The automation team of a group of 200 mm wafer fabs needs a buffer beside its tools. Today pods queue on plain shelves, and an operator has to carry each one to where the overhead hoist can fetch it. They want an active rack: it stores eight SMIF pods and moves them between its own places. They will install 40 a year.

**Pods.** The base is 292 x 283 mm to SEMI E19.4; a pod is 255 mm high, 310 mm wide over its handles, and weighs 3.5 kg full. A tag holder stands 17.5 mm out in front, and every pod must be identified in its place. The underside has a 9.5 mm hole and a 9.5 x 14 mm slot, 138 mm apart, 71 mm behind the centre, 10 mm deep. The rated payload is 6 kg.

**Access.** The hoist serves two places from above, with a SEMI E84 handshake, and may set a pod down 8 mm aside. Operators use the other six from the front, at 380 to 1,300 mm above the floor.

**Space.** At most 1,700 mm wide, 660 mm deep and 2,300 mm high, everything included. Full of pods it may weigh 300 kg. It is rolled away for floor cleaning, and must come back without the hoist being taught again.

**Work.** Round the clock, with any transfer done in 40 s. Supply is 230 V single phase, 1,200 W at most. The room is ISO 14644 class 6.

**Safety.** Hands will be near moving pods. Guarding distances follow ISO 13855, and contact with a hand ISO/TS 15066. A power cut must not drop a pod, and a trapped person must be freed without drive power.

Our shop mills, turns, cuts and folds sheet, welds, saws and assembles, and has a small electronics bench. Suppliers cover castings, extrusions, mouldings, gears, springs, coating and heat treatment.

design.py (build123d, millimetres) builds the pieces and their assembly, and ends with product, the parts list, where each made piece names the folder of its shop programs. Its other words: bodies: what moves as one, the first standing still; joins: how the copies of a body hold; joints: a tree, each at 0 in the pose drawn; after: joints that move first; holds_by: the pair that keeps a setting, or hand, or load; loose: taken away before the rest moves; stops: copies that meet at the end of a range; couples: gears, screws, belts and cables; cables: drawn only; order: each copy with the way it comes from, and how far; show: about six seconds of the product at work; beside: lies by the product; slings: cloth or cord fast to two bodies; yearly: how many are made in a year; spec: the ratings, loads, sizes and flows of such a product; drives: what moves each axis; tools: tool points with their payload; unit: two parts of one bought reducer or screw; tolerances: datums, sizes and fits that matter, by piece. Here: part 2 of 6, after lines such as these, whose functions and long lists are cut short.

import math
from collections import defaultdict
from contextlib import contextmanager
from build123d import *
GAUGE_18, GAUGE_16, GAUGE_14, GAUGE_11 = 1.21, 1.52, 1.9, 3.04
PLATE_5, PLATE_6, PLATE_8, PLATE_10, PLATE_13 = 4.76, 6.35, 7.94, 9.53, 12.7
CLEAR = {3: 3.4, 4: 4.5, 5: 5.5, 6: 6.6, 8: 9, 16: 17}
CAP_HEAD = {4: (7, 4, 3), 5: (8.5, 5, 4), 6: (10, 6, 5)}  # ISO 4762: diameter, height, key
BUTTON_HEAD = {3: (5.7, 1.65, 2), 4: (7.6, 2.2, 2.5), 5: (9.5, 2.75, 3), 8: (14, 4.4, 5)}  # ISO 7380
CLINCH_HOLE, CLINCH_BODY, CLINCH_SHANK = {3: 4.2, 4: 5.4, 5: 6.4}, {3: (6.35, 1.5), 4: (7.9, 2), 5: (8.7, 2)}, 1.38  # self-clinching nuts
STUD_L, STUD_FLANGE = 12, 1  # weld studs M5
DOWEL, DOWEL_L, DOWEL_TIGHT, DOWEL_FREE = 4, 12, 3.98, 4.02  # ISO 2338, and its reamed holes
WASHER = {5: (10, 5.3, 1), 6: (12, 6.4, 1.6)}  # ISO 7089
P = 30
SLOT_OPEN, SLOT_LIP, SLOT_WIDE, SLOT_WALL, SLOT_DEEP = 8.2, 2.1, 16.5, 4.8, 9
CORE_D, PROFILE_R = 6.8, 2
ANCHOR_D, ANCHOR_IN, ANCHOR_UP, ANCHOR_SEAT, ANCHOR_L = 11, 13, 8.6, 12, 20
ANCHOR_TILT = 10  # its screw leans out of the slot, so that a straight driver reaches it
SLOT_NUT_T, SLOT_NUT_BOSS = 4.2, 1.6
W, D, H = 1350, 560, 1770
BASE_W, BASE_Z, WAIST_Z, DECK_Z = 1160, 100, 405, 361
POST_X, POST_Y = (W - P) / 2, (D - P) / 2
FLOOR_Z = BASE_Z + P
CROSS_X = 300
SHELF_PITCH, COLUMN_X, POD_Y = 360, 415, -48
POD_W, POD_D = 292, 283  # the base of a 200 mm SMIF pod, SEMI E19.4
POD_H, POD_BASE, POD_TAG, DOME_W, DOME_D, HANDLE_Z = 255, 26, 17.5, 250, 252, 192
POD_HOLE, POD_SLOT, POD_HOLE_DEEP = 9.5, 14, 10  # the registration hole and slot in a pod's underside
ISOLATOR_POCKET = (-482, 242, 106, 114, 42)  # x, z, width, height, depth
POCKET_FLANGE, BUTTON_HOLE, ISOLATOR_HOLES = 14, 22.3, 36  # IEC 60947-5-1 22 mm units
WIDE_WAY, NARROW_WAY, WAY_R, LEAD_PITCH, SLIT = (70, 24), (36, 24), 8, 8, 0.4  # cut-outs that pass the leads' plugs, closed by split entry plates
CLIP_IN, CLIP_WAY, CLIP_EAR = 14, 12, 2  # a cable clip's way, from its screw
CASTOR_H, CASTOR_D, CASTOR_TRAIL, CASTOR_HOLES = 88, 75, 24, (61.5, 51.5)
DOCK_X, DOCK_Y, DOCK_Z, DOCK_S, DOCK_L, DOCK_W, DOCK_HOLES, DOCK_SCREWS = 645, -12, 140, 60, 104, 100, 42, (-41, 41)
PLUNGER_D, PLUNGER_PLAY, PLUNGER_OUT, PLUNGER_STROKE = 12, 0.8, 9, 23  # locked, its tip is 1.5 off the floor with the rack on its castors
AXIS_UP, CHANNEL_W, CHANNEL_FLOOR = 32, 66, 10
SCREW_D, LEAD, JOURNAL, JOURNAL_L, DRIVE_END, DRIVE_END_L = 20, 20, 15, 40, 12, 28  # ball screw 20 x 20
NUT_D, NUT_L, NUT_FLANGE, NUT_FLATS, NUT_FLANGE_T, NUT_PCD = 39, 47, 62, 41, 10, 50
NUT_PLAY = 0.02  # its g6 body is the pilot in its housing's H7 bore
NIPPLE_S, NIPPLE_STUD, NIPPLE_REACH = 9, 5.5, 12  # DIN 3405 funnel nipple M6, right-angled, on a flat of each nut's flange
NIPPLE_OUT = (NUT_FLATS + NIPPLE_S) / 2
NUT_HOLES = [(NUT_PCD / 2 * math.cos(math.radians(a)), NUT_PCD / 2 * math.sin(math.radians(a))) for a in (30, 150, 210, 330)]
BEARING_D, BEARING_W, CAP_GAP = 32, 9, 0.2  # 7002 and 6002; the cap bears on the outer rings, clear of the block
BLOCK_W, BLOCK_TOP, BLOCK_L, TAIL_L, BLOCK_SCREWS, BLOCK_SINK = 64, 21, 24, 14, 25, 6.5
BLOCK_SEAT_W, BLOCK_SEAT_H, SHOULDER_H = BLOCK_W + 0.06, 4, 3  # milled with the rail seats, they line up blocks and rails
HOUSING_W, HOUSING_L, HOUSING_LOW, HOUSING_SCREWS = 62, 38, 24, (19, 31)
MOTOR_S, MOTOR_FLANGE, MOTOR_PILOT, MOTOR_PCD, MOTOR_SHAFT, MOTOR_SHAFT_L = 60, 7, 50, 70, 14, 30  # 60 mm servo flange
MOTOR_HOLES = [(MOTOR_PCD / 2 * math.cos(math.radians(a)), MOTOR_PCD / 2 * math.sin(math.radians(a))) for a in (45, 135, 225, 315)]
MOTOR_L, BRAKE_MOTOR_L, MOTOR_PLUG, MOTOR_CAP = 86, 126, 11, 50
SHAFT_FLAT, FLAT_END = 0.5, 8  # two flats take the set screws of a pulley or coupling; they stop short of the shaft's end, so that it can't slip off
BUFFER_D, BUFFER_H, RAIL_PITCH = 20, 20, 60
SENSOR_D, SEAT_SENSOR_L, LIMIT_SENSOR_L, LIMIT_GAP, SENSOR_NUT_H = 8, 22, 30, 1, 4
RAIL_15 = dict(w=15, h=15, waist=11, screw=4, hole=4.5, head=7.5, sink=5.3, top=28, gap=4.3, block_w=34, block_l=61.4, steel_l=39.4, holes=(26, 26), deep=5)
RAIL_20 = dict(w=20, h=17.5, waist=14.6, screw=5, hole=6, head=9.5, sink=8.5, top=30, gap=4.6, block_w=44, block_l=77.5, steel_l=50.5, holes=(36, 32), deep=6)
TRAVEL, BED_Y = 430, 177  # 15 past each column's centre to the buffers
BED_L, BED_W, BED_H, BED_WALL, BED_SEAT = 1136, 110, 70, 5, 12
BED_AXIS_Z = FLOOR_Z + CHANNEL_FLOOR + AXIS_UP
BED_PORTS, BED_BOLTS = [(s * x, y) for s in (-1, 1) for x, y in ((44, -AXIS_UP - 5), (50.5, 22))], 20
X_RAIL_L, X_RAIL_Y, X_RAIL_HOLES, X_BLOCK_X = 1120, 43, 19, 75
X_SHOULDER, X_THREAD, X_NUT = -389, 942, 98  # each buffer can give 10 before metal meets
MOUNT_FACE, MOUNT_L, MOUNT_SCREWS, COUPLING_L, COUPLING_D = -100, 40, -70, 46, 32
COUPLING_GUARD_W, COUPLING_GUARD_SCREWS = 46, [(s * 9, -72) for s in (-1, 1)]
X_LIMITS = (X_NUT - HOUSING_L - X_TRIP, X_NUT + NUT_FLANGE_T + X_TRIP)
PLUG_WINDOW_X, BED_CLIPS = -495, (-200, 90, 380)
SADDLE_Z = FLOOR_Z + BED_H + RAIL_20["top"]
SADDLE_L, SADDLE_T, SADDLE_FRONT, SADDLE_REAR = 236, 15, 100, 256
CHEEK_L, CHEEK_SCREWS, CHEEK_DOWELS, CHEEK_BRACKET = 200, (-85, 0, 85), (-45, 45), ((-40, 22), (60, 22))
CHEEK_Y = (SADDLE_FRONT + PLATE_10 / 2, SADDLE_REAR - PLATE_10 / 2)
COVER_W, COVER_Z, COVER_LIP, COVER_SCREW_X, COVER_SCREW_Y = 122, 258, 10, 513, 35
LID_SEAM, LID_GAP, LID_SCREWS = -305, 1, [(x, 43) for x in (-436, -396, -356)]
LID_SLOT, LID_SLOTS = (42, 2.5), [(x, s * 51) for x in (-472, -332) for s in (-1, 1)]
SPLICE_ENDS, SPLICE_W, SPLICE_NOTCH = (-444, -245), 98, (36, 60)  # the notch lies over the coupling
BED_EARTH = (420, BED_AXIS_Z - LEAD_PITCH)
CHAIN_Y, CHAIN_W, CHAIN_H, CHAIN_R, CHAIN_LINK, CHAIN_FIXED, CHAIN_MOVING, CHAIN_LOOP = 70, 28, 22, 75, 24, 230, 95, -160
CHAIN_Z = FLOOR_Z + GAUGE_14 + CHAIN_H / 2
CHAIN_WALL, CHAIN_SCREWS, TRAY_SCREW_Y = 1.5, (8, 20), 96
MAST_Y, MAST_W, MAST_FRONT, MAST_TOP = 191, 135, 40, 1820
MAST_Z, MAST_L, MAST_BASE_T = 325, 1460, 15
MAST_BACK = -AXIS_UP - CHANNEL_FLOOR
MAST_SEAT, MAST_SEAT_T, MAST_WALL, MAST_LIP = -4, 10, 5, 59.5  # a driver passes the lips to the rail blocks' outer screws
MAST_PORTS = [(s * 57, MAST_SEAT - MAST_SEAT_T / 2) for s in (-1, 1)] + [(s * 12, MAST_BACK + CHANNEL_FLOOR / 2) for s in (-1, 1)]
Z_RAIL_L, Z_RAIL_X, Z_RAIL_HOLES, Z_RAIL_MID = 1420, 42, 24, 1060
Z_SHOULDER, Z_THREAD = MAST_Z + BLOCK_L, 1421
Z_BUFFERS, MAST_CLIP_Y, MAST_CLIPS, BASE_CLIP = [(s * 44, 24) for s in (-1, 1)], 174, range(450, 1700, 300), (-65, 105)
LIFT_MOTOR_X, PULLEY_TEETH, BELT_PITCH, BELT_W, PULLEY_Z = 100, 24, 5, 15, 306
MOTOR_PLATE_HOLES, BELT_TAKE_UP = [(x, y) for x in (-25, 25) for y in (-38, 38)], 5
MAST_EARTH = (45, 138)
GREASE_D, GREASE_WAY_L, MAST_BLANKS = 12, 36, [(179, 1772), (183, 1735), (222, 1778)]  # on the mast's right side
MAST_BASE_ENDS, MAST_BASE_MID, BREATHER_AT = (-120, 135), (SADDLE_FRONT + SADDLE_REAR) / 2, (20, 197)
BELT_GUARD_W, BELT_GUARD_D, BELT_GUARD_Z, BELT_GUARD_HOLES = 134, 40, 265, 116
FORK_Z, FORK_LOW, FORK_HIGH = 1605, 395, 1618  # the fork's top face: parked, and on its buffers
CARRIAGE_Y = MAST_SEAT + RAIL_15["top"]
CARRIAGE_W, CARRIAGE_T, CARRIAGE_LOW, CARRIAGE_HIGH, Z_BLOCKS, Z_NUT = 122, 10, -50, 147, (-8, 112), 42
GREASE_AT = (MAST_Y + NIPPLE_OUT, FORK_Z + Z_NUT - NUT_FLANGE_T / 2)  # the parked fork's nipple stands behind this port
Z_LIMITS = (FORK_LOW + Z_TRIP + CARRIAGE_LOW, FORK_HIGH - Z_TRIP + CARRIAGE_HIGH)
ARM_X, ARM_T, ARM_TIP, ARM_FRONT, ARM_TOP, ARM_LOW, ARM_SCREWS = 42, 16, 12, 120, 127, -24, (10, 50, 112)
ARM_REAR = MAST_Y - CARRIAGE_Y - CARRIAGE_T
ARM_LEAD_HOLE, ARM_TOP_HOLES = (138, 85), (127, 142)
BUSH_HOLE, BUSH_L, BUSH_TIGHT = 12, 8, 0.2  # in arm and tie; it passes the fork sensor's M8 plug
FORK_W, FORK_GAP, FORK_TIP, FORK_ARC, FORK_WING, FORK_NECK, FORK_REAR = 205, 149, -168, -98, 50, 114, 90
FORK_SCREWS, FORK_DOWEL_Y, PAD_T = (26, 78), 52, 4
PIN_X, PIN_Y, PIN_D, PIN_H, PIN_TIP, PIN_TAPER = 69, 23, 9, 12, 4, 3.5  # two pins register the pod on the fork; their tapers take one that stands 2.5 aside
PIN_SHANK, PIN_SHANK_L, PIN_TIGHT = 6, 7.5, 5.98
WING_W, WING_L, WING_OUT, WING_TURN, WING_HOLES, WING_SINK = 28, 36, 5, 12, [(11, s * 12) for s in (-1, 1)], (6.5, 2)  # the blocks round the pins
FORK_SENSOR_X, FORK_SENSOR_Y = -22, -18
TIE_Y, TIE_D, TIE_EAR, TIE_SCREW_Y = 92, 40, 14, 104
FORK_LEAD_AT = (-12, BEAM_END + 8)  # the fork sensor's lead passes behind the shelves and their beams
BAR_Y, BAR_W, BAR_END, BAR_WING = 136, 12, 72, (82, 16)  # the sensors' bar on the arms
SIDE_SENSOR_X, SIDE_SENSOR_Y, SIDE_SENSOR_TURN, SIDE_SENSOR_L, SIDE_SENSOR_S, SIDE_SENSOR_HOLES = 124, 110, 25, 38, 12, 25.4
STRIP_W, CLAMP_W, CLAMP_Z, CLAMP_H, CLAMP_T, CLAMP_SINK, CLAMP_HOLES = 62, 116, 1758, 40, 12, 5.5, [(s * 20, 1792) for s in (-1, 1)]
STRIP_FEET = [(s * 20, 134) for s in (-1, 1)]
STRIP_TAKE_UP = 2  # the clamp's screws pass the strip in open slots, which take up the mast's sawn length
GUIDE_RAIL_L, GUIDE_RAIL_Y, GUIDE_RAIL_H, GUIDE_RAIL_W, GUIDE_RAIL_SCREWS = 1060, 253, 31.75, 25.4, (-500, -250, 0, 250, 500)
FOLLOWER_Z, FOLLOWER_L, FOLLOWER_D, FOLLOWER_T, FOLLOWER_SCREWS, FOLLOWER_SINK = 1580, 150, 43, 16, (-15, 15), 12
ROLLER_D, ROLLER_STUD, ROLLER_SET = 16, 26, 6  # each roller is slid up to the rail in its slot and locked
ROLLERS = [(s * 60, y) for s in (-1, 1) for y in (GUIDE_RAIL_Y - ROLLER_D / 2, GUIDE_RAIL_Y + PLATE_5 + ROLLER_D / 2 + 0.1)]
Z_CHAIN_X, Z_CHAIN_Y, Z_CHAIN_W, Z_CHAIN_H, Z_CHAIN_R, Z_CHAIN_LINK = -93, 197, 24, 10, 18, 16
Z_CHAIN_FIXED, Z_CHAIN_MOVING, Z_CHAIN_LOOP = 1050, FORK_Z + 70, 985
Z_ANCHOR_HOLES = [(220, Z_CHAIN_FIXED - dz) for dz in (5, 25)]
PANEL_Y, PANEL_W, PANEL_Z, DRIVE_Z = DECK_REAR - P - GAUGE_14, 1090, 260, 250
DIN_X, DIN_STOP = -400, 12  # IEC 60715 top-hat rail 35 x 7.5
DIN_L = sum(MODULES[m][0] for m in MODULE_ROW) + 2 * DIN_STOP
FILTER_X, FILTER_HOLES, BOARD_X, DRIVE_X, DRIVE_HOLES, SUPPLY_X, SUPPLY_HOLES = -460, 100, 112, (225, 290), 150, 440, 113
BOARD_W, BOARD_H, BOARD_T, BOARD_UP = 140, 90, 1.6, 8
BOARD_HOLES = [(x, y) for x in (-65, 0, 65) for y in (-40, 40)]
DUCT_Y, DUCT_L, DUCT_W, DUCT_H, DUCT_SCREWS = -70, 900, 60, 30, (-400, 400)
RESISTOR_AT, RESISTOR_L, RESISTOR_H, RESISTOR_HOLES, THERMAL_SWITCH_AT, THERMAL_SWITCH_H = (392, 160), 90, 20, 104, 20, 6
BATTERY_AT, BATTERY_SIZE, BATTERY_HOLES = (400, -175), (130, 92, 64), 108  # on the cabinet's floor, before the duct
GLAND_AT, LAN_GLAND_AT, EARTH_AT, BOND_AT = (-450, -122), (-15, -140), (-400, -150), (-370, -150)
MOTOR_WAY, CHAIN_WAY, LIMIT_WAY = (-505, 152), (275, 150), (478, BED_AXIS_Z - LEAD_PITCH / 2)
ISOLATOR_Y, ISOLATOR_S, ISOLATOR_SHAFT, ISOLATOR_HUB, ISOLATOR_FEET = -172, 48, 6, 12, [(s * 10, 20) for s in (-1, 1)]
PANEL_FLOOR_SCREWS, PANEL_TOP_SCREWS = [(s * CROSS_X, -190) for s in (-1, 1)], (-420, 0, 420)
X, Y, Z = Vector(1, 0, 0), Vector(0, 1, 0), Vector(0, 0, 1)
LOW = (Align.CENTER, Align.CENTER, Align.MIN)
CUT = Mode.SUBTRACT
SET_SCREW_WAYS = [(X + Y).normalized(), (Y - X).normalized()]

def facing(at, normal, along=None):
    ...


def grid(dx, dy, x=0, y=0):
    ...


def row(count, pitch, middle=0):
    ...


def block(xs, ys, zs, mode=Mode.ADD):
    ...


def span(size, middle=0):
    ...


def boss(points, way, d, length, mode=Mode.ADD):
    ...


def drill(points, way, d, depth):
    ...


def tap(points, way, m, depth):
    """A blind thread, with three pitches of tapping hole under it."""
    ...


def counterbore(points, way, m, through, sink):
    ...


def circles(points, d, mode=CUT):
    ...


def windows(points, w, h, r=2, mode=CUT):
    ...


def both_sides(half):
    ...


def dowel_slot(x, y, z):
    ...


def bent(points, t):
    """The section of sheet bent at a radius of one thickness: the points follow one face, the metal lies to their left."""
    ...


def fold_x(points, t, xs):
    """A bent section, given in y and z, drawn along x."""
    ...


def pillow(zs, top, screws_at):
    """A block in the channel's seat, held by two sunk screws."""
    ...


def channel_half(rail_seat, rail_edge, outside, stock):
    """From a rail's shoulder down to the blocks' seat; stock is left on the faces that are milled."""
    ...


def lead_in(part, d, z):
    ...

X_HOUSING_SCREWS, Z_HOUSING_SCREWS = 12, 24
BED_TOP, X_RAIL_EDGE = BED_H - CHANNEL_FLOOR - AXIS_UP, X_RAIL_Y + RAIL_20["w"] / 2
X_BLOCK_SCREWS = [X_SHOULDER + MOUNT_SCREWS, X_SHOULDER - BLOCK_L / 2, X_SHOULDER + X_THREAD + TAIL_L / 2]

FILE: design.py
def bed_section(stock=0):
    """A channel with two hollow walls."""
    with BuildSketch() as section:
        Polygon(*both_sides([(BED_W / 2, MAST_BACK), *channel_half(BED_TOP, X_RAIL_EDGE, BED_W / 2, stock)]), align=None)
        windows([(s * (BED_W + CHANNEL_W) / 4, (BED_TOP - BED_SEAT - AXIS_UP) / 2) for s in (-1, 1)], (BED_W - CHANNEL_W) / 2 - 2 * BED_WALL, BED_TOP - BED_SEAT + AXIS_UP, 2)
    return section.sketch


def plug_window():
    """Opens the bed's front wall before the motor's plugs, out to the bed's end."""
    low, high, start = BLOCK_SEAT_H - AXIS_UP, BED_TOP - BED_SEAT, -BED_L / 2 - 20
    with BuildSketch(Plane.YZ.offset(-BED_W / 2)) as window:
        windows([((low + high) / 2, (start + PLUG_WINDOW_X) / 2)], high - low, PLUG_WINDOW_X - start, 9, Mode.ADD)
    return window.sketch


def make_bed():
    with BuildPart() as bed:
        extrude(bed_section(), amount=BED_L / 2, both=True)
        drill([(s * X_RAIL_Y, BED_TOP, z) for s in (-1, 1) for z in row(X_RAIL_HOLES, RAIL_PITCH)], -Y, 5, BED_SEAT)
        drill([(s * BLOCK_SCREWS, -AXIS_UP, z) for s in (-1, 1) for z in X_BLOCK_SCREWS], -Y, 6, CHANNEL_FLOOR)
        drill([(s * BED_BOLTS, -AXIS_UP, k * CROSS_X) for s in (-1, 1) for k in (-1, 1)], -Y, CLEAR[5], CHANNEL_FLOOR)
        extrude(plug_window(), amount=(BED_W - CHANNEL_W) / 2, dir=X, mode=CUT)
        drill([(-BED_W / 2, -CLIP_IN, z) for z in BED_CLIPS], X, 4, BED_WALL)
        drill([(-BED_W / 2, BED_EARTH[1] - BED_AXIS_Z, BED_EARTH[0])], X, 5, BED_WALL)
        drill([(-BED_W / 2, 0, z) for z in X_LIMITS], X, SENSOR_D, (BED_W - CHANNEL_W) / 2)
        for s in (-1, 1):
            tap([(x, y, s * BED_L / 2) for x, y in BED_PORTS], -s * Z, 4, 9)
    return bed.part


BUFFER_UP = SADDLE_Z + SADDLE_T / 2 - BED_AXIS_Z


def make_bed_end():
    """Carries a buffer, and on its flange the cover. z = 0 lies on the bed's end."""
    t, top, screw = PLATE_5, COVER_Z - BED_AXIS_Z, COVER_SCREW_X - BED_L / 2
    with BuildPart() as end:
        fold_x([(MAST_BACK + 0.5, t), (top, t), (top, screw - 8)][::-1], t, span(BED_W + 4))
        drill([(x, y, 0) for x, y in BED_PORTS], Z, CLEAR[4], t)
        drill([(0, BUFFER_UP, 0)], Z, 6, t)
        drill([(0, 0, 0)], Z, MOTOR_CAP + 4, t)  # the motor's cap stands in it
        drill([(0, NIPPLE_OUT, 0)], Z, GREASE_D, t)  # the grease gun's way to the nut, with the mast at the right column
        drill([(s * COVER_SCREW_Y, top, screw) for s in (-1, 1)], -Y, 4, t)
    return end.part


def make_motor_mount():
    with BuildPart() as mount:
        pillow((MOUNT_FACE, MOUNT_FACE + MOUNT_L), MOTOR_S / 2, MOUNT_SCREWS)
        drill([(0, 0, MOUNT_FACE)], Z, COUPLING_D + 5, MOUNT_L)
        drill([(0, 0, MOUNT_FACE)], Z, MOTOR_PILOT + 0.05, 4)
        tap([(x, y, MOUNT_FACE) for x, y in MOTOR_HOLES], Z, 5, 11)
        tap([(x, MOTOR_S / 2, z) for x, z in COUPLING_GUARD_SCREWS], -Y, 4, 8.5)
        lead_in(mount, MOTOR_PILOT + 0.05, MOUNT_FACE)
    return mount.part


def make_coupling_guard():
    """Lies on the motor mount and reaches to the bearing block. Its y runs along the screw, from the shoulder."""
    start, end = MOUNT_FACE + 20, -BLOCK_L
    with BuildPart() as guard:
        with BuildSketch():
            windows([(0, (start + end) / 2)], COUPLING_GUARD_W, end - start, 3, Mode.ADD)
            circles(COUPLING_GUARD_SCREWS, CLEAR[4])
        extrude(amount=GAUGE_18)
    return guard.part


SADDLE_BLOCKS = [(s * X_BLOCK_X, k * X_RAIL_Y) for s in (-1, 1) for k in (-1, 1)]
SADDLE_BLOCK_SCREWS = [p for x, y in SADDLE_BLOCKS for p in grid(*RAIL_20["holes"], x, y)]
SADDLE_NUT_SCREWS = [(X_NUT - z, s * X_HOUSING_SCREWS) for s in (-1, 1) for z in HOUSING_SCREWS]
SADDLE_SINK, MAST_BASE_SINK = 6, 6.5


def make_saddle():
    """Origin: its underside, over the screw."""
    with BuildPart() as saddle:
        with BuildSketch():
            windows([(0, (SADDLE_FRONT + SADDLE_REAR) / 2 - BED_Y)], SADDLE_L, SADDLE_REAR - SADDLE_FRONT, 4, Mode.ADD)
            windows([(0, 0)], 76, 84, 10)
        extrude(amount=SADDLE_T)
        counterbore([(x, y, SADDLE_T) for x, y in SADDLE_BLOCK_SCREWS + SADDLE_NUT_SCREWS], -Z, 5, SADDLE_T, SADDLE_SINK)
        drill([(x, y - BED_Y, SADDLE_T) for x in CHEEK_SCREWS for y in CHEEK_Y], -Z, CLEAR[5], SADDLE_T)
    return saddle.part


CHEEK_H = MAST_Z - MAST_BASE_T - SADDLE_Z - SADDLE_T


def make_cheek():
    """Two of them carry the mast's base past the cover."""
    with BuildPart() as cheek:
        block(span(CHEEK_L), span(PLATE_10), (0, CHEEK_H))
        tap([(x, 0, 0) for x in CHEEK_SCREWS], Z, 5, 12)
        tap([(x, 0, CHEEK_H) for x in CHEEK_SCREWS], -Z, 5, 12)
        drill([(x, 0, CHEEK_H) for x in CHEEK_DOWELS], -Z, DOWEL_TIGHT, DOWEL_L / 2 + 2)
        drill([(x, -PLATE_10 / 2, z) for x, z in CHEEK_BRACKET], Y, 5, PLATE_10)
    return cheek.part


COVER_HOLES = [(s * COVER_SCREW_X, COVER_SCREW_Y) for s in (-1, 1)]


def cover_length(xs):
    t, half = GAUGE_16, COVER_W / 2
    fold_x([(half, t - COVER_LIP), (half, t), (-half, t), (-half, t - COVER_LIP)], t, xs)


def make_travel_cover():
    """From the seam to the bed's right end; with the lid and the right base side off, it slides out under the mast."""
    with BuildPart() as cover:
        cover_length((LID_SEAM + LID_GAP / 2, BED_L / 2 + PLATE_5))
        drill([(*COVER_HOLES[1], 0)], Z, CLEAR[4], GAUGE_16)
    return cover.part


def make_coupling_lid():
    """The cover's left end, which lifts off by itself over motor and coupling."""
    with BuildPart() as lid:
        cover_length((-BED_L / 2 - PLATE_5, LID_SEAM - LID_GAP / 2))
        with BuildSketch():
            circles(COVER_HOLES[:1], CLEAR[4], Mode.ADD)
            circles(LID_SCREWS, CLEAR[3], Mode.ADD)
            windows(LID_SLOTS, *LID_SLOT, 1, Mode.ADD)
        extrude(amount=GAUGE_16, mode=CUT)
    return lid.part


def make_cover_splice():
    """Spot welded under the cover; the lid is screwed to it, and the two span the bed as one."""
    start, end = SPLICE_ENDS
    with BuildPart() as splice:
        with BuildSketch():
            windows([((start + end) / 2, 0)], end - start, SPLICE_W, 3, Mode.ADD)
            windows([(start, 0)], 2 * SPLICE_NOTCH[0], SPLICE_NOTCH[1], 6)
            circles(LID_SCREWS, 3)
        extrude(amount=GAUGE_11)
    return splice.part


def make_chain_tray():
    t = GAUGE_14
    with BuildPart() as tray:
        fold_x([(-CHAIN_W / 2 - 4.5, 14), (-CHAIN_W / 2 - 4.5, 0), (38, 0), (38, 14)], t, (-470, CHAIN_FIXED + 5))
        drill([(-CROSS_X, TRAY_SCREW_Y - CHAIN_Y, 0)], Z, CLEAR[5], t)
        drill([(CHAIN_FIXED - x, 0, 0) for x in CHAIN_SCREWS], Z, CLINCH_HOLE[3], t)
        block((CHAIN_FIXED, CROSS_X + P / 2), (CHAIN_W / 2 + 2, 38 - 2 * t), (0, t))
        drill([(CROSS_X, TRAY_SCREW_Y - CHAIN_Y, 0)], Z, CLEAR[5], t)
    return tray.part


CHAIN_TOP = CHAIN_Z + 2 * CHAIN_R + CHAIN_H / 2


def make_chain_bracket():
    """Takes the travel chain along with the mast. Origin: the front cheek's face, at the chain's back."""
    t = GAUGE_14
    with BuildPart() as bracket:
        fold_x([(0, -46), (0, t), (CHAIN_Y - CHAIN_W / 2 - SADDLE_FRONT, t)], t, (-65, CHAIN_MOVING + 3))
        drill([(x, 0, SADDLE_Z + SADDLE_T + z - CHAIN_TOP) for x, z in CHEEK_BRACKET], -Y, CLEAR[5], t)
        drill([(CHAIN_MOVING - x, CHAIN_Y - SADDLE_FRONT, 0) for x in CHAIN_SCREWS], Z, CLINCH_HOLE[3], t)
    return bracket.part


# ---------------------------------------------------------------- mast; its y points to the front

Z_RAIL_EDGE = Z_RAIL_X + RAIL_15["w"] / 2


def mast_section(stock=0):
    """A channel with a hollow cell behind each rail seat, and lips that narrow the front."""
    side, lip = MAST_W / 2, MAST_FRONT - 3.5
    half = [(side, MAST_BACK), (side, MAST_FRONT), (MAST_LIP, MAST_FRONT), (MAST_LIP, lip), (side - MAST_WALL, lip),
            *channel_half(MAST_SEAT, Z_RAIL_EDGE, side - MAST_WALL, stock)]
    cell_x, cell_y = (CHANNEL_W / 2 + MAST_WALL, side - MAST_WALL), (MAST_BACK + MAST_WALL, MAST_SEAT - MAST_SEAT_T)
    with BuildSketch() as section:
        Polygon(*both_sides(half), align=None)
        fillet(section.vertices().filter_by(lambda v: abs(abs(v.X) - side) < 0.01), 3)
        windows([(s * sum(cell_x) / 2, sum(cell_y) / 2) for s in (-1, 1)], cell_x[1] - cell_x[0], cell_y[1] - cell_y[0], 1)
    return section.sketch


Z_BLOCK_SCREWS = [Z_SHOULDER - BLOCK_L / 2, Z_SHOULDER + Z_THREAD + TAIL_L / 2]
LIMIT_Y = CARRIAGE_Y + CARRIAGE_T / 2


def make_mast():
    with BuildPart() as mast:
        extrude(mast_section(), amount=MAST_L)
        drill([(s * Z_RAIL_X, MAST_SEAT, z - MAST_Z) for s in (-1, 1) for z in row(Z_RAIL_HOLES, RAIL_PITCH, Z_RAIL_MID)], -Y, 4, MAST_SEAT_T)
        drill([(s * BLOCK_SCREWS, -AXIS_UP, z - MAST_Z) for s in (-1, 1) for z in Z_BLOCK_SCREWS], -Y, 6, CHANNEL_FLOOR)
        drill([(x, -AXIS_UP, FOLLOWER_Z + FOLLOWER_T / 2 - MAST_Z) for x in FOLLOWER_SCREWS], -Y, 5, CHANNEL_FLOOR)
        drill([(MAST_W / 2, LIMIT_Y, z - MAST_Z) for z in Z_LIMITS], -X, SENSOR_D, MAST_WALL)
        drill([(MAST_W / 2, MAST_Y - y, z - MAST_Z) for y, z in Z_ANCHOR_HOLES + [(MAST_CLIP_Y, z) for z in MAST_CLIPS]], -X, 4, MAST_WALL)
        drill([(-MAST_W / 2, MAST_Y - y, z - MAST_Z) for y, z in MAST_BLANKS], X, 4, MAST_WALL)
        drill([(-MAST_W / 2, MAST_Y - GREASE_AT[0], GREASE_AT[1] - MAST_Z)], X, GREASE_D, GREASE_WAY_L)  # the grease gun's way to the nut's nipple
        tap([(x, y, 0) for x, y in MAST_PORTS], Z, 6, 14)
        tap([(x, y, MAST_L) for x, y in MAST_PORTS[:2]], -Z, 6, 14)
    return mast.part


def make_mast_base():
    """Drawn about the lift screw, in the product's directions; z = 0 carries the mast."""
    t, notch = MAST_BASE_T, MOTOR_S + 8
    with BuildPart() as base:
        with BuildSketch(Plane.XY.offset(-t)):
            windows([(sum(MAST_BASE_ENDS) / 2, MAST_BASE_MID - MAST_Y)], MAST_BASE_ENDS[1] - MAST_BASE_ENDS[0], SADDLE_REAR - SADDLE_FRONT, 4, Mode.ADD)
            windows([(LIFT_MOTOR_X + 18, 0)], notch + 32, notch - 4, 7)
            Circle(17, mode=CUT)
            with Locations(*[(LIFT_MOTOR_X + x, y) for x, y in MOTOR_PLATE_HOLES]):
                SlotCenterToCenter(BELT_TAKE_UP, CLEAR[5], mode=CUT)
        extrude(amount=t)
        extrude(dowel_slot(CHEEK_DOWELS[0], CHEEK_Y[0] - MAST_Y, -t), amount=DOWEL_L / 2 + 2, mode=CUT)
        counterbore([(x, -y, -t) for x, y in MAST_PORTS], Z, 6, t, MAST_BASE_SINK)
        drill([(x, -y, 0) for x, y in Z_BUFFERS], -Z, 6, t)
        drill([(x, y - MAST_Y, 0) for x in CHEEK_SCREWS for y in CHEEK_Y], -Z, CLEAR[5], t)
        drill([(CHEEK_DOWELS[1], CHEEK_Y[0] - MAST_Y, -t)], Z, DOWEL_FREE, t)
        drill([(x, y - MAST_Y, 0) for x, y in [*STRIP_FEET, MAST_EARTH]], -Z, 5, t)
        drill([(BASE_CLIP[0], BASE_CLIP[1] - MAST_Y, 0)], -Z, 4, t)
        for s, x in zip((-1, 1), MAST_BASE_ENDS):
            tap([(x, MAST_BASE_MID - MAST_Y + y, -t / 2) for y in span(BELT_GUARD_HOLES)], -s * X, 4, 8)
    return base.part


def make_belt_guard():
    """Two of them close the belt's room between the cheeks. Origin: the lower edge of an end of the mast's base."""
    t, half, drop = GAUGE_16, BELT_GUARD_W / 2, MAST_Z - MAST_BASE_T - BELT_GUARD_Z
    with BuildPart() as guard:
        extrude(Plane.XY.offset(-drop) * bent([(-BELT_GUARD_D, -half), (t, -half), (t, half), (-BELT_GUARD_D, half)], t), amount=drop - 1, dir=Z)
        block((0, t), span(BELT_GUARD_W - 4 * t - 1), (-1, MAST_BASE_T - 1))
        drill([(0, y, MAST_BASE_T / 2) for y in span(BELT_GUARD_HOLES)], X, CLEAR[4], t)
    return guard.part


def make_motor_plate():
    """Slides under the base's slots to tension the belt; its screws are reached from above."""
    with BuildPart() as plate:
        with BuildSketch(Plane.XY.offset(-PLATE_6)):
            RectangleRounded(64, 94, 4)
            Circle(MOTOR_PILOT / 2 + 0.025, mode=CUT)
            circles(MOTOR_HOLES + MOTOR_PLATE_HOLES, 5)
        extrude(amount=PLATE_6)
    return plate.part


HEAD_H = MAST_TOP - MAST_Z - MAST_L
HEAD_SINK = 17


def make_mast_head():
    with BuildPart() as head:
        with BuildSketch():
            windows([(0, (MAST_FRONT + MAST_BACK) / 2)], MAST_W, MAST_FRONT - MAST_BACK, 3, Mode.ADD)
        extrude(amount=HEAD_H)
        with BuildSketch():
            windows([(0, -3)], 66, 48, 9, Mode.ADD)
        extrude(amount=HEAD_H - 5, mode=CUT)
        counterbore([(x, y, HEAD_H) for x, y in MAST_PORTS[:2]], -Z, 6, HEAD_H, HEAD_SINK)
        tap([(x, y, 0) for x, y in Z_BUFFERS], Z, 6, 12)
        drill([(-BREATHER_AT[0], MAST_Y - BREATHER_AT[1], HEAD_H)], -Z, 5, 5)
        tap([(x, MAST_FRONT, z - MAST_Z - MAST_L) for x, z in CLAMP_HOLES], -Y, 4, 9)
    return head.part


def make_strip_clamp():
    """The step of the mast's head. z points to the front."""
    with BuildPart() as clamp:
        with BuildSketch():
            windows([(0, CLAMP_H / 2)], CLAMP_W, CLAMP_H, 2, Mode.ADD)
        extrude(amount=CLAMP_T)
        counterbore([(x, z - CLAMP_Z, CLAMP_T) for x, z in CLAMP_HOLES], -Z, 4, CLAMP_T, CLAMP_SINK)
    return clamp.part


def make_mast_strip():
    """Closes the mast's front between the arms. Origin: the foot of the mast's front."""
    t, top = GAUGE_11, CLAMP_Z + CLAMP_H - MAST_Z
    with BuildPart() as strip:
        fold_x([(-26, 0), (0, 0), (0, top)], t, span(STRIP_W))
        drill([(x, y - MAST_Y + MAST_FRONT, 0) for x, y in STRIP_FEET], Z, CLEAR[5], t)
        with BuildSketch(Plane.XZ):
            for x, z in CLAMP_HOLES:
                SlotCenterPoint((x, top), (x, z - MAST_Z - STRIP_TAKE_UP), CLEAR[4])
        extrude(amount=t, mode=CUT)
    return strip.part


def make_guide_rail():
    with BuildPart() as rail:
        with BuildSketch(Plane.YZ):
            Rectangle(GUIDE_RAIL_W, PLATE_5, align=Align.MIN)
            Rectangle(PLATE_5, GUIDE_RAIL_H, align=Align.MIN)
        extrude(amount=GUIDE_RAIL_L / 2, both=True)
        drill([(x, POST_Y - GUIDE_RAIL_Y, PLATE_5) for x in GUIDE_RAIL_SCREWS], -Z, CLEAR[5], PLATE_5)
    return rail.part


def make_follower():
    """Carries the four rollers on the upper rail. Origin: its underside, on the mast's back."""
    with BuildPart() as follower:
        block(span(FOLLOWER_L), (0, FOLLOWER_D), (0, FOLLOWER_T))
        chamfer(follower.edges().filter_by(Axis.Z), 3)
        with BuildSketch(), Locations(*[(x, y - MAST_Y + MAST_BACK) for x, y in ROLLERS]):
            SlotCenterToCenter(ROLLER_SET, CLEAR[6], rotation=90)
        extrude(amount=FOLLOWER_T, mode=CUT)
        counterbore([(x, FOLLOWER_D, FOLLOWER_T / 2) for x in FOLLOWER_SCREWS], -Y, 5, FOLLOWER_D, FOLLOWER_SINK)
    return follower.part


Z_CHAIN_BACK = Z_CHAIN_Y + 2 * Z_CHAIN_R + Z_CHAIN_H / 2


def make_chain_anchor():
    """Holds the lift chain's fixed end. Origin: the mast's left side, at the chain's back."""
    t = GAUGE_14
    with BuildPart() as anchor:
        extrude(Plane.XY.offset(-34) * bent([(0, -28), (0, t), (Z_CHAIN_X - Z_CHAIN_W / 2 + MAST_W / 2, t)], t), amount=38)
        drill([(0, y - Z_CHAIN_BACK, z - Z_CHAIN_FIXED) for y, z in Z_ANCHOR_HOLES], -X, CLEAR[4], t)
        drill([(Z_CHAIN_X + MAST_W / 2, 0, -z) for z in CHAIN_SCREWS], Y, CLINCH_HOLE[3], t)
    return anchor.part


# ---------------------------------------------------------------- carriage and fork; z = 0 is the fork's top face

CARRIAGE_BLOCKS = [(s * Z_RAIL_X, z) for s in (-1, 1) for z in Z_BLOCKS]
CARRIAGE_BLOCK_SCREWS = [p for x, z in CARRIAGE_BLOCKS for p in grid(*RAIL_15["holes"], x, z)]
CARRIAGE_NUT_SCREWS = [(s * Z_HOUSING_SCREWS, Z_NUT + z) for s in (-1, 1) for z in HOUSING_SCREWS]
CARRIAGE_SINK = {4: 4.5, 5: 5.5}


def make_carriage():
    """Drawn flat: y is the height, z points to the front."""
    with BuildPart() as carriage:
        with BuildSketch():
            windows([(0, (CARRIAGE_LOW + CARRIAGE_HIGH) / 2)], CARRIAGE_W, CARRIAGE_HIGH - CARRIAGE_LOW, 3, Mode.ADD)
        extrude(amount=CARRIAGE_T)
        counterbore([(x, y, CARRIAGE_T) for x, y in CARRIAGE_BLOCK_SCREWS], -Z, 4, CARRIAGE_T, CARRIAGE_SINK[4])
        counterbore([(x, y, CARRIAGE_T) for x, y in CARRIAGE_NUT_SCREWS], -Z, 5, CARRIAGE_T, CARRIAGE_SINK[5])
        drill([(s * ARM_X, y, CARRIAGE_T) for s in (-1, 1) for y in ARM_SCREWS], -Z, 5, CARRIAGE_T)
    return carriage.part


ARM_SINK = 6

def make_fork_arm():
    seat = -PLATE_8
    outline = [(ARM_REAR, ARM_LOW), (ARM_REAR, ARM_TOP), (ARM_FRONT, ARM_TOP), (ARM_FRONT, seat), (ARM_TIP, seat), (ARM_TIP, ARM_LOW + 2), (ARM_TIP + 2, ARM_LOW)]
    with BuildPart() as arm:
        with BuildSketch(Plane.YZ) as sketch:
            Polygon(*outline, align=None)
            fillet(sketch.vertices().sort_by_distance((ARM_FRONT, seat, 0))[0], 8.5)  # the cutter's corner
            circles([ARM_LEAD_HOLE], BUSH_HOLE)
        extrude(amount=ARM_T / 2, both=True)
        counterbore([(0, ARM_FRONT, z) for z in ARM_SCREWS], Y, 5, ARM_REAR - ARM_FRONT, ARM_SINK)
        drill([(0, y, seat) for y in (*FORK_SCREWS, TIE_SCREW_Y)], -Z, 5, seat - ARM_LOW)
        drill([(0, FORK_DOWEL_Y, seat)], -Z, DOWEL_TIGHT, seat - ARM_LOW)
        tap([(0, y, ARM_TOP) for y in ARM_TOP_HOLES], -Z, 3, 7)
    return arm.part


TIE_SCREWS = [(s * ARM_X, TIE_SCREW_Y) for s in (-1, 1)]


def make_arm_tie():
    """Lies behind the fork, with an ear on each arm."""
    with BuildPart() as tie:
        with BuildSketch(Plane.XY.offset(-PLATE_8)):
            windows([(0, TIE_Y + TIE_D / 2)], 2 * ARM_X - ARM_T - 1, TIE_D, 2, Mode.ADD)
            windows([(0, TIE_SCREW_Y)], 2 * ARM_X + ARM_T, TIE_EAR, 2, Mode.ADD)
            circles(TIE_SCREWS, CLEAR[5])
            circles([FORK_LEAD_AT], BUSH_HOLE)
        extrude(amount=PLATE_8)
    return tie.part


def outward(x, y, turn):
    """A place on each side, whose x points away from the middle and this far forward."""
    return [Location((s * x, y), 90 - s * (90 + turn)) for s in (-1, 1)]


def points_on(ats, points):
    return [tuple((at * Pos(*point)).position)[:2] for at in ats for point in points]


WINGS, SIDE_SENSORS = outward(PIN_X, PIN_Y, WING_TURN), outward(SIDE_SENSOR_X, SIDE_SENSOR_Y, SIDE_SENSOR_TURN)
WING_SCREWS, SIDE_SENSOR_SCREWS = points_on(WINGS, WING_HOLES), points_on(SIDE_SENSORS, [(x, 0) for x in span(SIDE_SENSOR_HOLES)])
FORK_SENSOR_SCREWS = [(FORK_SENSOR_X + s * 5, FORK_SENSOR_Y + 18) for s in (-1, 1)]


def make_fork():
    side, gap, neck = FORK_W / 2, FORK_GAP / 2, FORK_NECK / 2
    half = [(side, FORK_TIP), (side, FORK_WING - 14), (side - 18, FORK_WING), (neck, FORK_WING), (neck, FORK_REAR)]
    with BuildPart() as fork:
        with BuildSketch(Plane.XY.offset(-PLATE_8)) as sketch:
            Polygon(*both_sides(half), align=None)
            fillet(sketch.vertices().filter_by(lambda v: v.Y > 0), 6)
            with Locations((0, FORK_ARC - 100)):
                SlotCenterToCenter(200, FORK_GAP, rotation=90, mode=CUT)
            fillet(sketch.vertices().group_by(Axis.Y)[0], 9)
            windows([(FORK_SENSOR_X, FORK_SENSOR_Y - 10)], 20, 44, 4)
            circles([(s * ARM_X, y) for s in (-1, 1) for y in FORK_SCREWS], CLEAR[5])
            circles([(ARM_X, FORK_DOWEL_Y)], DOWEL_FREE)
            circles(FORK_SENSOR_SCREWS, CLEAR[3])
            circles(WINGS, PIN_TIGHT)
            circles(WING_SCREWS, 3)
        extrude(amount=PLATE_8)
        extrude(dowel_slot(-ARM_X, FORK_DOWEL_Y, -PLATE_8), amount=PLATE_8, mode=CUT)
    return fork.part


def make_long_pad():
    with BuildPart() as pad:
        with BuildSketch():
            windows([(0, FORK_DOWEL_Y)], ARM_T + 2, 72, 3, Mode.ADD)
            circles([(0, y) for y in FORK_SCREWS], 10.5)
        extrude(amount=PAD_T)
    return pad.part


def make_round_pad():
    with BuildPart() as pad:
        Cylinder(9, PAD_T, align=LOW)
    return pad.part


def make_wing_block():
    """The pod's seat round a registration pin, level with the pads. Origin: the pin's foot."""
    with BuildPart() as seat:
        with BuildSketch():
            windows([(WING_OUT, 0)], WING_W, WING_L, 4, Mode.ADD)
            Circle(PIN_D / 2 + 0.25, mode=CUT)
            circles(WING_HOLES, CLEAR[3])
        extrude(amount=PAD_T)
        drill([(x, y, PAD_T) for x, y in WING_HOLES], -Z, *WING_SINK)
    return seat.part


def make_chain_arm():
    """A bar across both arms' tops: it takes the lift chain along, and carries a sensor toward each column."""
    t, face = GAUGE_14, Z_CHAIN_Y - Z_CHAIN_H / 2
    left, right = span(Z_CHAIN_W, Z_CHAIN_X)
    with BuildPart() as arm:
        fold_x([(face, Z_CHAIN_MOVING - FORK_Z - ARM_TOP - 28), (face, t), (ARM_FRONT + 2, t)], t, (left, right))
        with BuildSketch():
            windows([(0, BAR_Y)], 2 * BAR_END, BAR_W, 2, Mode.ADD)
            for start, end in ((left, BAR_W / 2 - ARM_X), span(BAR_W, ARM_X)):
                windows([((start + end) / 2, sum(ARM_TOP_HOLES) / 2)], end - start, ARM_TOP_HOLES[1] - ARM_TOP_HOLES[0] + 10, 2, Mode.ADD)
            windows([at * Pos((SIDE_SENSOR_L - BAR_WING[0]) / 2, 0) for at in SIDE_SENSORS], *BAR_WING, 2, Mode.ADD)
        extrude(amount=t)
        drill([(s * ARM_X, y, 0) for s in (-1, 1) for y in ARM_TOP_HOLES], Z, CLEAR[3], t)
        drill([(x, y, 0) for x, y in SIDE_SENSOR_SCREWS], Z, CLINCH_HOLE[3], t)
        drill([(Z_CHAIN_X, face, Z_CHAIN_MOVING - FORK_Z - ARM_TOP - z) for z in CHAIN_SCREWS], -Y, CLINCH_HOLE[3], t)
        with BuildSketch(Plane.XZ.offset(-face)):
            windows([(Z_CHAIN_X, ARM_LEAD_HOLE[1] - ARM_TOP)], 10, 24, 4, Mode.ADD)
        extrude(amount=t, mode=CUT)
    return arm.part


# ---------------------------------------------------------------- electrical cabinet

STOP_SCREWS = [(DIN_X + DIN_STOP / 2, PANEL_Z), (DIN_X + DIN_L - DIN_STOP / 2, PANEL_Z)]
DIN_SCREWS = [(x, PANEL_Z) for x in row(3, 175, DIN_X + DIN_L / 2)]
RESISTOR_SCREWS = [(x, RESISTOR_AT[1]) for x in span(RESISTOR_HOLES, RESISTOR_AT[0])]
FILTER_SCREWS = [(FILTER_X, PANEL_Z + s * FILTER_HOLES / 2) for s in (-1, 1)]
DRIVE_SCREWS = [(x, DRIVE_Z + s * DRIVE_HOLES / 2) for x in DRIVE_X for s in (-1, 1)]
SUPPLY_SCREWS = [(SUPPLY_X, z) for z in span(SUPPLY_HOLES, PANEL_Z)]
WALL_SCREWS = STOP_SCREWS + DIN_SCREWS + FILTER_SCREWS + DRIVE_SCREWS + SUPPLY_SCREWS + RESISTOR_SCREWS
ISOLATOR_SCREWS = [(ISOLATOR_POCKET[0] + x, ISOLATOR_Y + y) for x, y in ISOLATOR_FEET]
BATTERY_SCREWS = [(BATTERY_AT[0], y) for y in span(BATTERY_HOLES, BATTERY_AT[1])]
FLOOR_SCREWS = [(x, DUCT_Y) for x in DUCT_SCREWS] + ISOLATOR_SCREWS + BATTERY_SCREWS
BOARD_SCREWS = [(BOARD_X + x, PANEL_Z + y) for x, y in BOARD_HOLES]


def make_backplate():
    """The cabinet's floor and mounting wall. z = 0 lies on the base frame."""
    t, rear = GAUGE_14, PANEL_Y + GAUGE_14
    wall = lambda points: [(x, rear, z - FLOOR_Z) for x, z in points]
    floor = lambda points: [(x, y, 0) for x, y in points]
    with BuildPart() as plate:
        fold_x([(P / 2 - D / 2, 0), (rear, 0), (rear, DECK_Z - 3 - FLOOR_Z)], t, span(PANEL_W))
        drill(wall(WALL_SCREWS), -Y, CLINCH_HOLE[4], t)
        drill(wall(BOARD_SCREWS), -Y, CLINCH_HOLE[3], t)
        drill(wall([(x, DECK_Z - P / 2) for x in PANEL_TOP_SCREWS]), -Y, CLEAR[5], t)
        drill(floor(PANEL_FLOOR_SCREWS), Z, CLEAR[5], t)
        drill(floor(FLOOR_SCREWS), Z, CLINCH_HOLE[4], t)
        drill(floor([EARTH_AT, BOND_AT]), Z, CLINCH_HOLE[5], t)
        drill(floor([GLAND_AT, LAN_GLAND_AT]), Z, 20.2, t)
        with BuildSketch(Plane.XZ.offset(-rear)):
            for (x, z), size in ((MOTOR_WAY, NARROW_WAY), (CHAIN_WAY, WIDE_WAY), (LIMIT_WAY, NARROW_WAY)):
                windows([(x, z - FLOOR_Z)], *size, WAY_R, Mode.ADD)
        extrude(amount=t, mode=CUT)
    return plate.part


def make_isolator_bracket():
    """Keeps the switch and its live cord in the cabinet when the cover comes off. Origin: on the floor, under the switch's back."""
    t, middle = GAUGE_11, ISOLATOR_POCKET[1] - FLOOR_Z - GAUGE_14
    with BuildPart() as bracket:
        fold_x([(0, middle + ISOLATOR_S / 2), (0, 0), (28, 0)], t, span(ISOLATOR_S))
        drill([(x, y, 0) for x, y in ISOLATOR_FEET], Z, CLEAR[4], t)
        drill([(x, 0, z) for x, z in grid(ISOLATOR_HOLES, ISOLATOR_HOLES, 0, middle)], Y, CLEAR[4], t)
    return bracket.part


def make_interface_board():
    with BuildPart() as board:
        with BuildSketch():
            Rectangle(BOARD_W, BOARD_H)
            circles(BOARD_HOLES, 3.2)
        extrude(amount=BOARD_T)
    return board.part


# ---------------------------------------------------------------- bought: fasteners


def hex_bar(across_flats, zs):
    with BuildPart() as bar:
        with BuildSketch(Plane.XY.offset(zs[0])):
            RegularPolygon(across_flats / 2, 6, major_radius=False)
        extrude(amount=zs[1] - zs[0])
    return bar.part


def rod(d, zs, mode=Mode.ADD):
    boss([(0, 0, min(zs))], Z, d, abs(zs[1] - zs[0]), mode)


def cap_screw(m, length, head=None):
    d, h, key = head or CAP_HEAD[m]
    with BuildPart() as screw:
        rod(d, (0, h))
        rod(m, (-length, 0))
        add(hex_bar(key, (0.45 * h, h)), mode=CUT)
    return screw.part


def button_screw(m, length):
    d, h, key = BUTTON_HEAD[m]
    with BuildPart() as screw:
        with BuildSketch(Plane.XZ):
            Polygon((0, -length), (m / 2, -length), (m / 2, 0), (d / 2, 0), (d / 2, 0.25 * h), (0.36 * d, h), (0, h), align=None)
        revolve(axis=Axis.Z)
        add(hex_bar(key, (0.35 * h, h)), mode=CUT)
    return screw.part


def set_screw(m, length):
    with BuildPart() as screw:
        rod(m, (-length, 0))
        add(hex_bar(m / 2, (-length / 2, 0)), mode=CUT)
    return screw.part


def hex_nut(m, across_flats, height):
    with BuildPart() as nut:
        add(hex_bar(across_flats, (0, height)))
        rod(m, (0, height), CUT)
    return nut.part


def clinch_nut(m):
    """z = 0 lies on the sheet's far side."""
    d, height = CLINCH_BODY[m]
    with BuildPart() as nut:
        rod(d, (0, height))
        rod(CLINCH_HOLE[m] + 0.04, (-CLINCH_SHANK, 0))
        rod(m, (-CLINCH_SHANK, height), CUT)
    return nut.part


def weld_stud():
    with BuildPart() as stud:
        rod(9, (0, STUD_FLANGE))
        rod(5, (0, STUD_L))
    return stud.part


make_weld_stud = make_hatch_stud = weld_stud


def make_stud_nut():
    return hex_nut(5, 8, 4.7)


def hammer_nut(tilt=0):
    """z = 0 lies under the slot's lips."""
    with BuildPart() as nut:
        with BuildSketch(Plane.YZ):
            Polygon(*both_sides([(6.2, -SLOT_NUT_T), (8, -2.4), (8, 0)]), align=None)
        extrude(amount=3.9, both=True)
        with BuildSketch() as plan:
            Rectangle(7.8, 16)
            fillet([v for v in plan.vertices() if v.X * v.Y > 0], 3.5)
        extrude(amount=-SLOT_NUT_T, mode=Mode.INTERSECT)
        rod(7.8, (0, SLOT_NUT_BOSS))
        with Locations(nut_thread(tilt)):
            Cylinder(5 / 2, 2 * SLOT_NUT_T, mode=CUT)
    return nut.part


def nut_thread(tilt):
    return Location((0, 0, (SLOT_NUT_BOSS - SLOT_NUT_T) / 2), (0, -tilt, 0))


def make_slot_nut():
    return hammer_nut()


def make_sprung_slot_nut():
    """Its leaf spring bears on the slot's floor, so that it stays put in an upright slot."""
    with BuildPart() as nut:
        add(hammer_nut())
        for s in (-1, 1):
            block(span(0.4, s * 3.2), span(4), (SLOT_LIP - SLOT_DEEP, -SLOT_NUT_T))
    return nut.part


def make_anchor_nut():
    return hammer_nut(ANCHOR_TILT)


ANCHOR_AXIS = Location((0, 0, ANCHOR_UP), (0, 90 - ANCHOR_TILT, 0))
ANCHOR_HEAD = ANCHOR_AXIS * Pos(0, 0, ANCHOR_SEAT)
ANCHOR_NUT_UP = ANCHOR_UP - (SLOT_LIP + (SLOT_NUT_T - SLOT_NUT_BOSS) / 2) * math.tan(math.radians(ANCHOR_TILT))


def make_anchor():
    """x runs into the member from its end face; the screw lies in the slot over the core."""
    core = P / 2 - SLOT_DEEP
    with BuildPart() as anchor:
        boss([(ANCHOR_IN, 0, core)], Z, ANCHOR_D, SLOT_DEEP - 0.2)
        with Locations(ANCHOR_HEAD):
            Box(P, P, P, align=LOW, mode=CUT)
            Cylinder(5.3 / 2, P, mode=CUT)
        boss([(ANCHOR_IN, 0, 0.5)], Z, ANCHOR_D, core - 0.5)
    return anchor.part


def make_anchor_screw():
    return cap_screw(5, ANCHOR_L, (7.5, 3.5, 4))


def make_knurled_nut():
    with BuildPart() as nut:
        rod(20, (6.5, 11.5))
        chamfer(nut.edges().filter_by(GeomType.CIRCLE), 0.5)
        rod(10, (0, 6.5))
        rod(5, (0, 11.5), CUT)
    return nut.part


def washer(m):
    return ring(*WASHER[m])


def make_roller_nut():
    with BuildPart() as nut:
        add(hex_nut(6, 10, 5.2))
        with Locations((0, 0, 5.2)):  # the nylon ring's collar
            add(ring(9.4, 6, 1.8))
    return nut.part


def make_door_pull():
    with BuildPart() as pull:
        block(span(10), span(10), (0, 8))
        with BuildSketch(Plane.XY.offset(8)):
            RectangleRounded(24, 12, 3)
        extrude(amount=5)
        rod(4, (0, 9), CUT)
    return pull.part


def make_hole_plug():
    with BuildPart() as plug:
        with BuildSketch(Plane.XZ):
            r = GREASE_D / 2
            Polygon((0, 1.5), (0, 0), (r - 1, 0), (r - 1, -MAST_WALL - 2.5), (r - 0.3, -MAST_WALL - 2.5), (r + 0.3, -MAST_WALL), (r, -MAST_WALL), (r, 0), (r + 3, 0), (r + 2, 1.5), align=None)
        revolve(axis=Axis.Z)
    return plug.part


def make_dowel():
    with BuildPart() as pin:
        rod(DOWEL, (0, DOWEL_L))
        chamfer(pin.edges().filter_by(GeomType.CIRCLE), 0.4)
    return pin.part


def make_registration_pin():
    """z = 0 is its shoulder, on the fork."""
    with BuildPart() as pin:
        with BuildSketch(Plane.XZ):
            r, shank = PIN_D / 2, PIN_SHANK / 2
            Polygon((0, -PIN_SHANK_L), (shank - 0.4, -PIN_SHANK_L), (shank, 1 - PIN_SHANK_L), (shank, 0), (r, 0), (r, PIN_H - PIN_TAPER), (PIN_TIP / 2, PIN_H), (0, PIN_H), align=None)
        revolve(axis=Axis.Z)
    return pin.part


def post_cap(cells):
    with BuildPart() as cap:
        with BuildSketch():
            RectangleRounded(cells * P, P, PROFILE_R)
        extrude(amount=3)
        boss([(x, 0, 0) for x in row(cells, P)], -Z, CORE_D + 0.08, 6)
    return cap.part


def make_post_cap():
    return post_cap(1)


def make_wide_post_cap():
    return post_cap(2)


# ---------------------------------------------------------------- bought: under the base

FOOT_TOP = BASE_Z - PLATE_10


def make_foot():
    with BuildPart() as foot:
        with BuildSketch(Plane.XZ):
            Polygon((0, 0), (30, 0), (30, 8), (26, 12), (11, 19), (0, 19), align=None)
        revolve(axis=Axis.Z)
        add(hex_bar(17, (19, 28)))
        rod(12, (28, 108))
    return foot.part


def make_foot_nut():
    return hex_nut(12, 18, 10.8)


def make_castor_fork():
    axle = CASTOR_D / 2 - CASTOR_H
    with BuildPart() as castor:
        with BuildSketch():
            RectangleRounded(77, 67, 6)
            circles(grid(*CASTOR_HOLES), 8.2)
        extrude(amount=-2.5)
        rod(50, (-10, -2.5))
        with BuildSketch(Plane.XZ.offset(16), Plane.XZ.offset(-18.5)):
            Polygon((20, -9), (-24, -9), (-CASTOR_TRAIL - 10, axle), (-CASTOR_TRAIL - 6, axle - 10), (-CASTOR_TRAIL + 8, axle - 10), align=None)
        extrude(amount=2.5)
        boss([(-CASTOR_TRAIL, -18.5, axle)], Y, 8, 37)
        for s in (-1, 1):
            boss([(-CASTOR_TRAIL, s * 18.5, axle)], s * Y, 14, 5)
    return castor.part


def make_castor_wheel():
    with BuildPart() as wheel:
        rod(CASTOR_D, span(25))
        fillet(wheel.edges().filter_by(GeomType.CIRCLE), 4)
        for s in (-1, 1):
            rod(54, (s * 6, s * 13), CUT)
        rod(18, span(31.6))
        rod(8.2, span(32), CUT)
    return wheel.part


def make_jack_bolt():
    with BuildPart() as bolt:
        add(hex_bar(18, (0, 7.5)))
        rod(12, (-30, 0))
    return bolt.part


def make_dock_clamp():
    """Push-pull toggle clamp, which locks past centre at both ends."""
    with BuildPart() as clamp:
        rod(16, (-22, 0))
        add(hex_bar(24, (0, 10)))
        block(span(18), (-11, 26), (10, 46))
        boss([(-12, 16, 36)], X, 14, 24)
        rod(PLUNGER_D + 0.05, (-22, 24), CUT)
    return clamp.part


def make_dock_plunger():
    with BuildPart() as plunger:
        rod(PLUNGER_D, (-DOCK_L - PLATE_5 - PLUNGER_OUT, 24))
        chamfer(plunger.edges().sort_by(Axis.Z)[0], 1.5)
    return plunger.part


def make_dock_handle():
    with BuildPart() as handle:
        with BuildSketch(Plane.YZ) as side:
            Polygon((-11, 26), (-11, 42), (-30, 42), (-42, 34), (-78, 38), (-78, 22), (-40, 19), (-28, 26), align=None)
            fillet(side.vertices().filter_by(lambda v: v.X < -20), 4)
        extrude(amount=6, both=True)
    return handle.part


# ---------------------------------------------------------------- bought: pods


def pod_corners(w, d):
    return grid(DOME_W - w, DOME_D - d)


def make_pod_base():
    """With the door, the corner posts and the tag's holder."""
    with BuildPart() as base:
        with BuildSketch():
            RectangleRounded(POD_W, POD_D, 4)
        extrude(amount=POD_BASE)
        with Locations(*[(x, y, POD_BASE) for x, y in pod_corners(20, 18)]):
            Box(14, 12, POD_H - POD_BASE - 12, align=LOW)
        block(span(112), (-POD_D / 2 - POD_TAG, -POD_D / 2), (POD_BASE - 8, 72))
        block(span(104), (-POD_D / 2 - 10, -DOME_D / 2), (POD_BASE, 112))
        block(span(56), (-POD_D / 2 - 2, -DOME_D / 2), (112, 134))
        with BuildSketch():
            circles([(PIN_X, PIN_Y - POD_Y)], POD_HOLE, Mode.ADD)
            with Locations((-PIN_X, PIN_Y - POD_Y)):
                SlotOverall(POD_SLOT, POD_HOLE)
        extrude(amount=POD_HOLE_DEEP, mode=CUT)
    return base.part


def make_pod_dome():
    with BuildPart() as dome:
        for inset, top, mode in ((0, POD_H, Mode.ADD), (3, POD_H - 3, CUT)):
            with BuildSketch(Plane.XY.offset(POD_BASE)):
                Rectangle(DOME_W - 2 * inset, DOME_D - 2 * inset)
                with Locations(*pod_corners(20, 18)):
                    Rectangle(20 + 2 * inset, 18 + 2 * inset, mode=CUT)
            extrude(amount=top - POD_BASE, mode=mode)
    return dome.part


def make_pod_handle():
    with BuildPart() as handle:
        with BuildSketch() as plan:
            with Locations((0, 0)):
                Rectangle(30, 138, align=(Align.MIN, Align.CENTER))
            fillet(plan.vertices().group_by(Axis.X)[-1], 12)
            Rectangle(7, 214, align=(Align.MIN, Align.CENTER))
            windows([(13, 0)], 12, 58, 5)
            Polygon((30, -4), (30, 4), (25, 0), align=None, mode=CUT)  # the notch for the hoist's gripper
        extrude(amount=14)
    return handle.part


# ---------------------------------------------------------------- bought: guides and drives


def rail_bar(size, length, play=0):
    w, n, h = size["w"] / 2 + play, size["waist"] / 2 + play, size["h"]
    with BuildPart() as bar:
        with BuildSketch(Plane.YZ):
            Polygon(*both_sides([(w, -play), (w, 0.45 * h), (n, 0.58 * h), (n, 0.68 * h), (w, 0.8 * h), (w, h + play)]), align=None)
        extrude(amount=length / 2, both=True)
    return bar.part


def profile_rail(size, length, count):
    with BuildPart() as rail:
        add(rail_bar(size, length))
        holes = [(x, 0, size["h"]) for x in row(count, RAIL_PITCH)]
        drill(holes, -Z, size["hole"], size["h"])
        drill(holes, -Z, size["head"], size["sink"])
    return rail.part


def rail_block(size):
    with BuildPart() as body:
        block(span(size["steel_l"]), span(size["block_w"]), (size["gap"], size["top"]))
        block(span(size["block_l"]), span(size["block_w"] - 1), (size["gap"], size["top"] - 1))
        add(rail_bar(size, size["block_l"], 0.05), mode=CUT)
        drill([(x, y, size["top"]) for x, y in grid(*size["holes"])], -Z, size["screw"], size["deep"])
    return body.part


def make_travel_rail():
    return profile_rail(RAIL_20, X_RAIL_L, X_RAIL_HOLES)


def make_travel_rail_block():
    return rail_block(RAIL_20)


def make_lift_rail():
    return profile_rail(RAIL_15, Z_RAIL_L, Z_RAIL_HOLES)


def make_lift_rail_block():
    return rail_block(RAIL_15)


def flats(d, zs):
    with Locations(*[facing(way * (d / 2 - SHAFT_FLAT) + Z * sum(zs) / 2, way, Z) for way in SET_SCREW_WAYS]):
        Box(zs[1] - zs[0], d, 2 * SHAFT_FLAT, align=LOW, mode=CUT)


def ball_screw(thread):
    with BuildPart() as screw:
        rod(SCREW_D, (0, thread))
        chamfer(screw.edges().filter_by(GeomType.CIRCLE), 0.5)
        rod(JOURNAL, (-JOURNAL_L, thread + 13))
        rod(DRIVE_END, (-JOURNAL_L - DRIVE_END_L, 0))
        flats(DRIVE_END, (FLAT_END - JOURNAL_L - DRIVE_END_L, -JOURNAL_L - 2))
        with BuildSketch(Plane.XY.offset(thread + BEARING_W)):  # groove for the DIN 471 circlip
            Circle(JOURNAL)
            Circle(14.3 / 2, mode=CUT)
        extrude(amount=1.1, mode=CUT)
    return screw.part


def make_travel_ball_screw():
    return ball_screw(X_THREAD)


def make_lift_ball_screw():
    return ball_screw(Z_THREAD)


NUT_GREASE_HOLE = (0, NUT_FLATS / 2, -NUT_FLANGE_T / 2)


def ball_nut():
    with BuildPart() as nut:
        with BuildSketch():
            Circle(NUT_FLANGE / 2)
            Rectangle(NUT_FLANGE, NUT_FLATS, mode=Mode.INTERSECT)
            circles(NUT_HOLES, CLEAR[5])
        extrude(amount=-NUT_FLANGE_T)
        rod(NUT_D - NUT_PLAY, (0, NUT_L - NUT_FLANGE_T))
        rod(SCREW_D + 0.1, (-NUT_FLANGE_T, NUT_L), CUT)
        drill([NUT_GREASE_HOLE], -Y, 6, NIPPLE_STUD + 1.5)
        drill([NUT_GREASE_HOLE], -Y, 3, NUT_FLATS / 2)
    return nut.part


def make_travel_ball_nut():
    return ball_nut()


def make_lift_ball_nut():
    return ball_nut()


def make_grease_nipple():
    """z = 0 lies on the nut; the funnel faces along x."""
    mouth = (NIPPLE_REACH, 0, NIPPLE_S / 2)
    with BuildPart() as nipple:
        rod(6, (-NIPPLE_STUD, 0))
        block(span(NIPPLE_S), span(NIPPLE_S), (0, NIPPLE_S))
        boss([mouth], -X, 7, NIPPLE_REACH)
        rod(2.5, (-NIPPLE_STUD, NIPPLE_S - 2), CUT)
        drill([mouth], -X, 2, NIPPLE_REACH)
        drill([mouth], -X, 5, 1.5)
    return nipple.part


def ring(outside, inside, length):
    with BuildPart() as part:
        rod(outside, (0, length))
        rod(inside, (0, length), CUT)
    return part.part


def bearing_inner():
    with BuildPart() as inner:
        add(ring(20.4, JOURNAL, BEARING_W))
        with Locations((0, 0, 3)):  # the row of balls
            add(ring(25, 20, BEARING_W - 6))
    return inner.part


def bearing_outer():
    with BuildPart() as outer:
        add(ring(BEARING_D, 20.5, BEARING_W))
        rod(25.1, (2.98, BEARING_W - 2.98), CUT)
    return outer.part


make_fixed_bearing_inner = make_tail_bearing_inner = bearing_inner
make_fixed_bearing_outer = make_tail_bearing_outer = bearing_outer
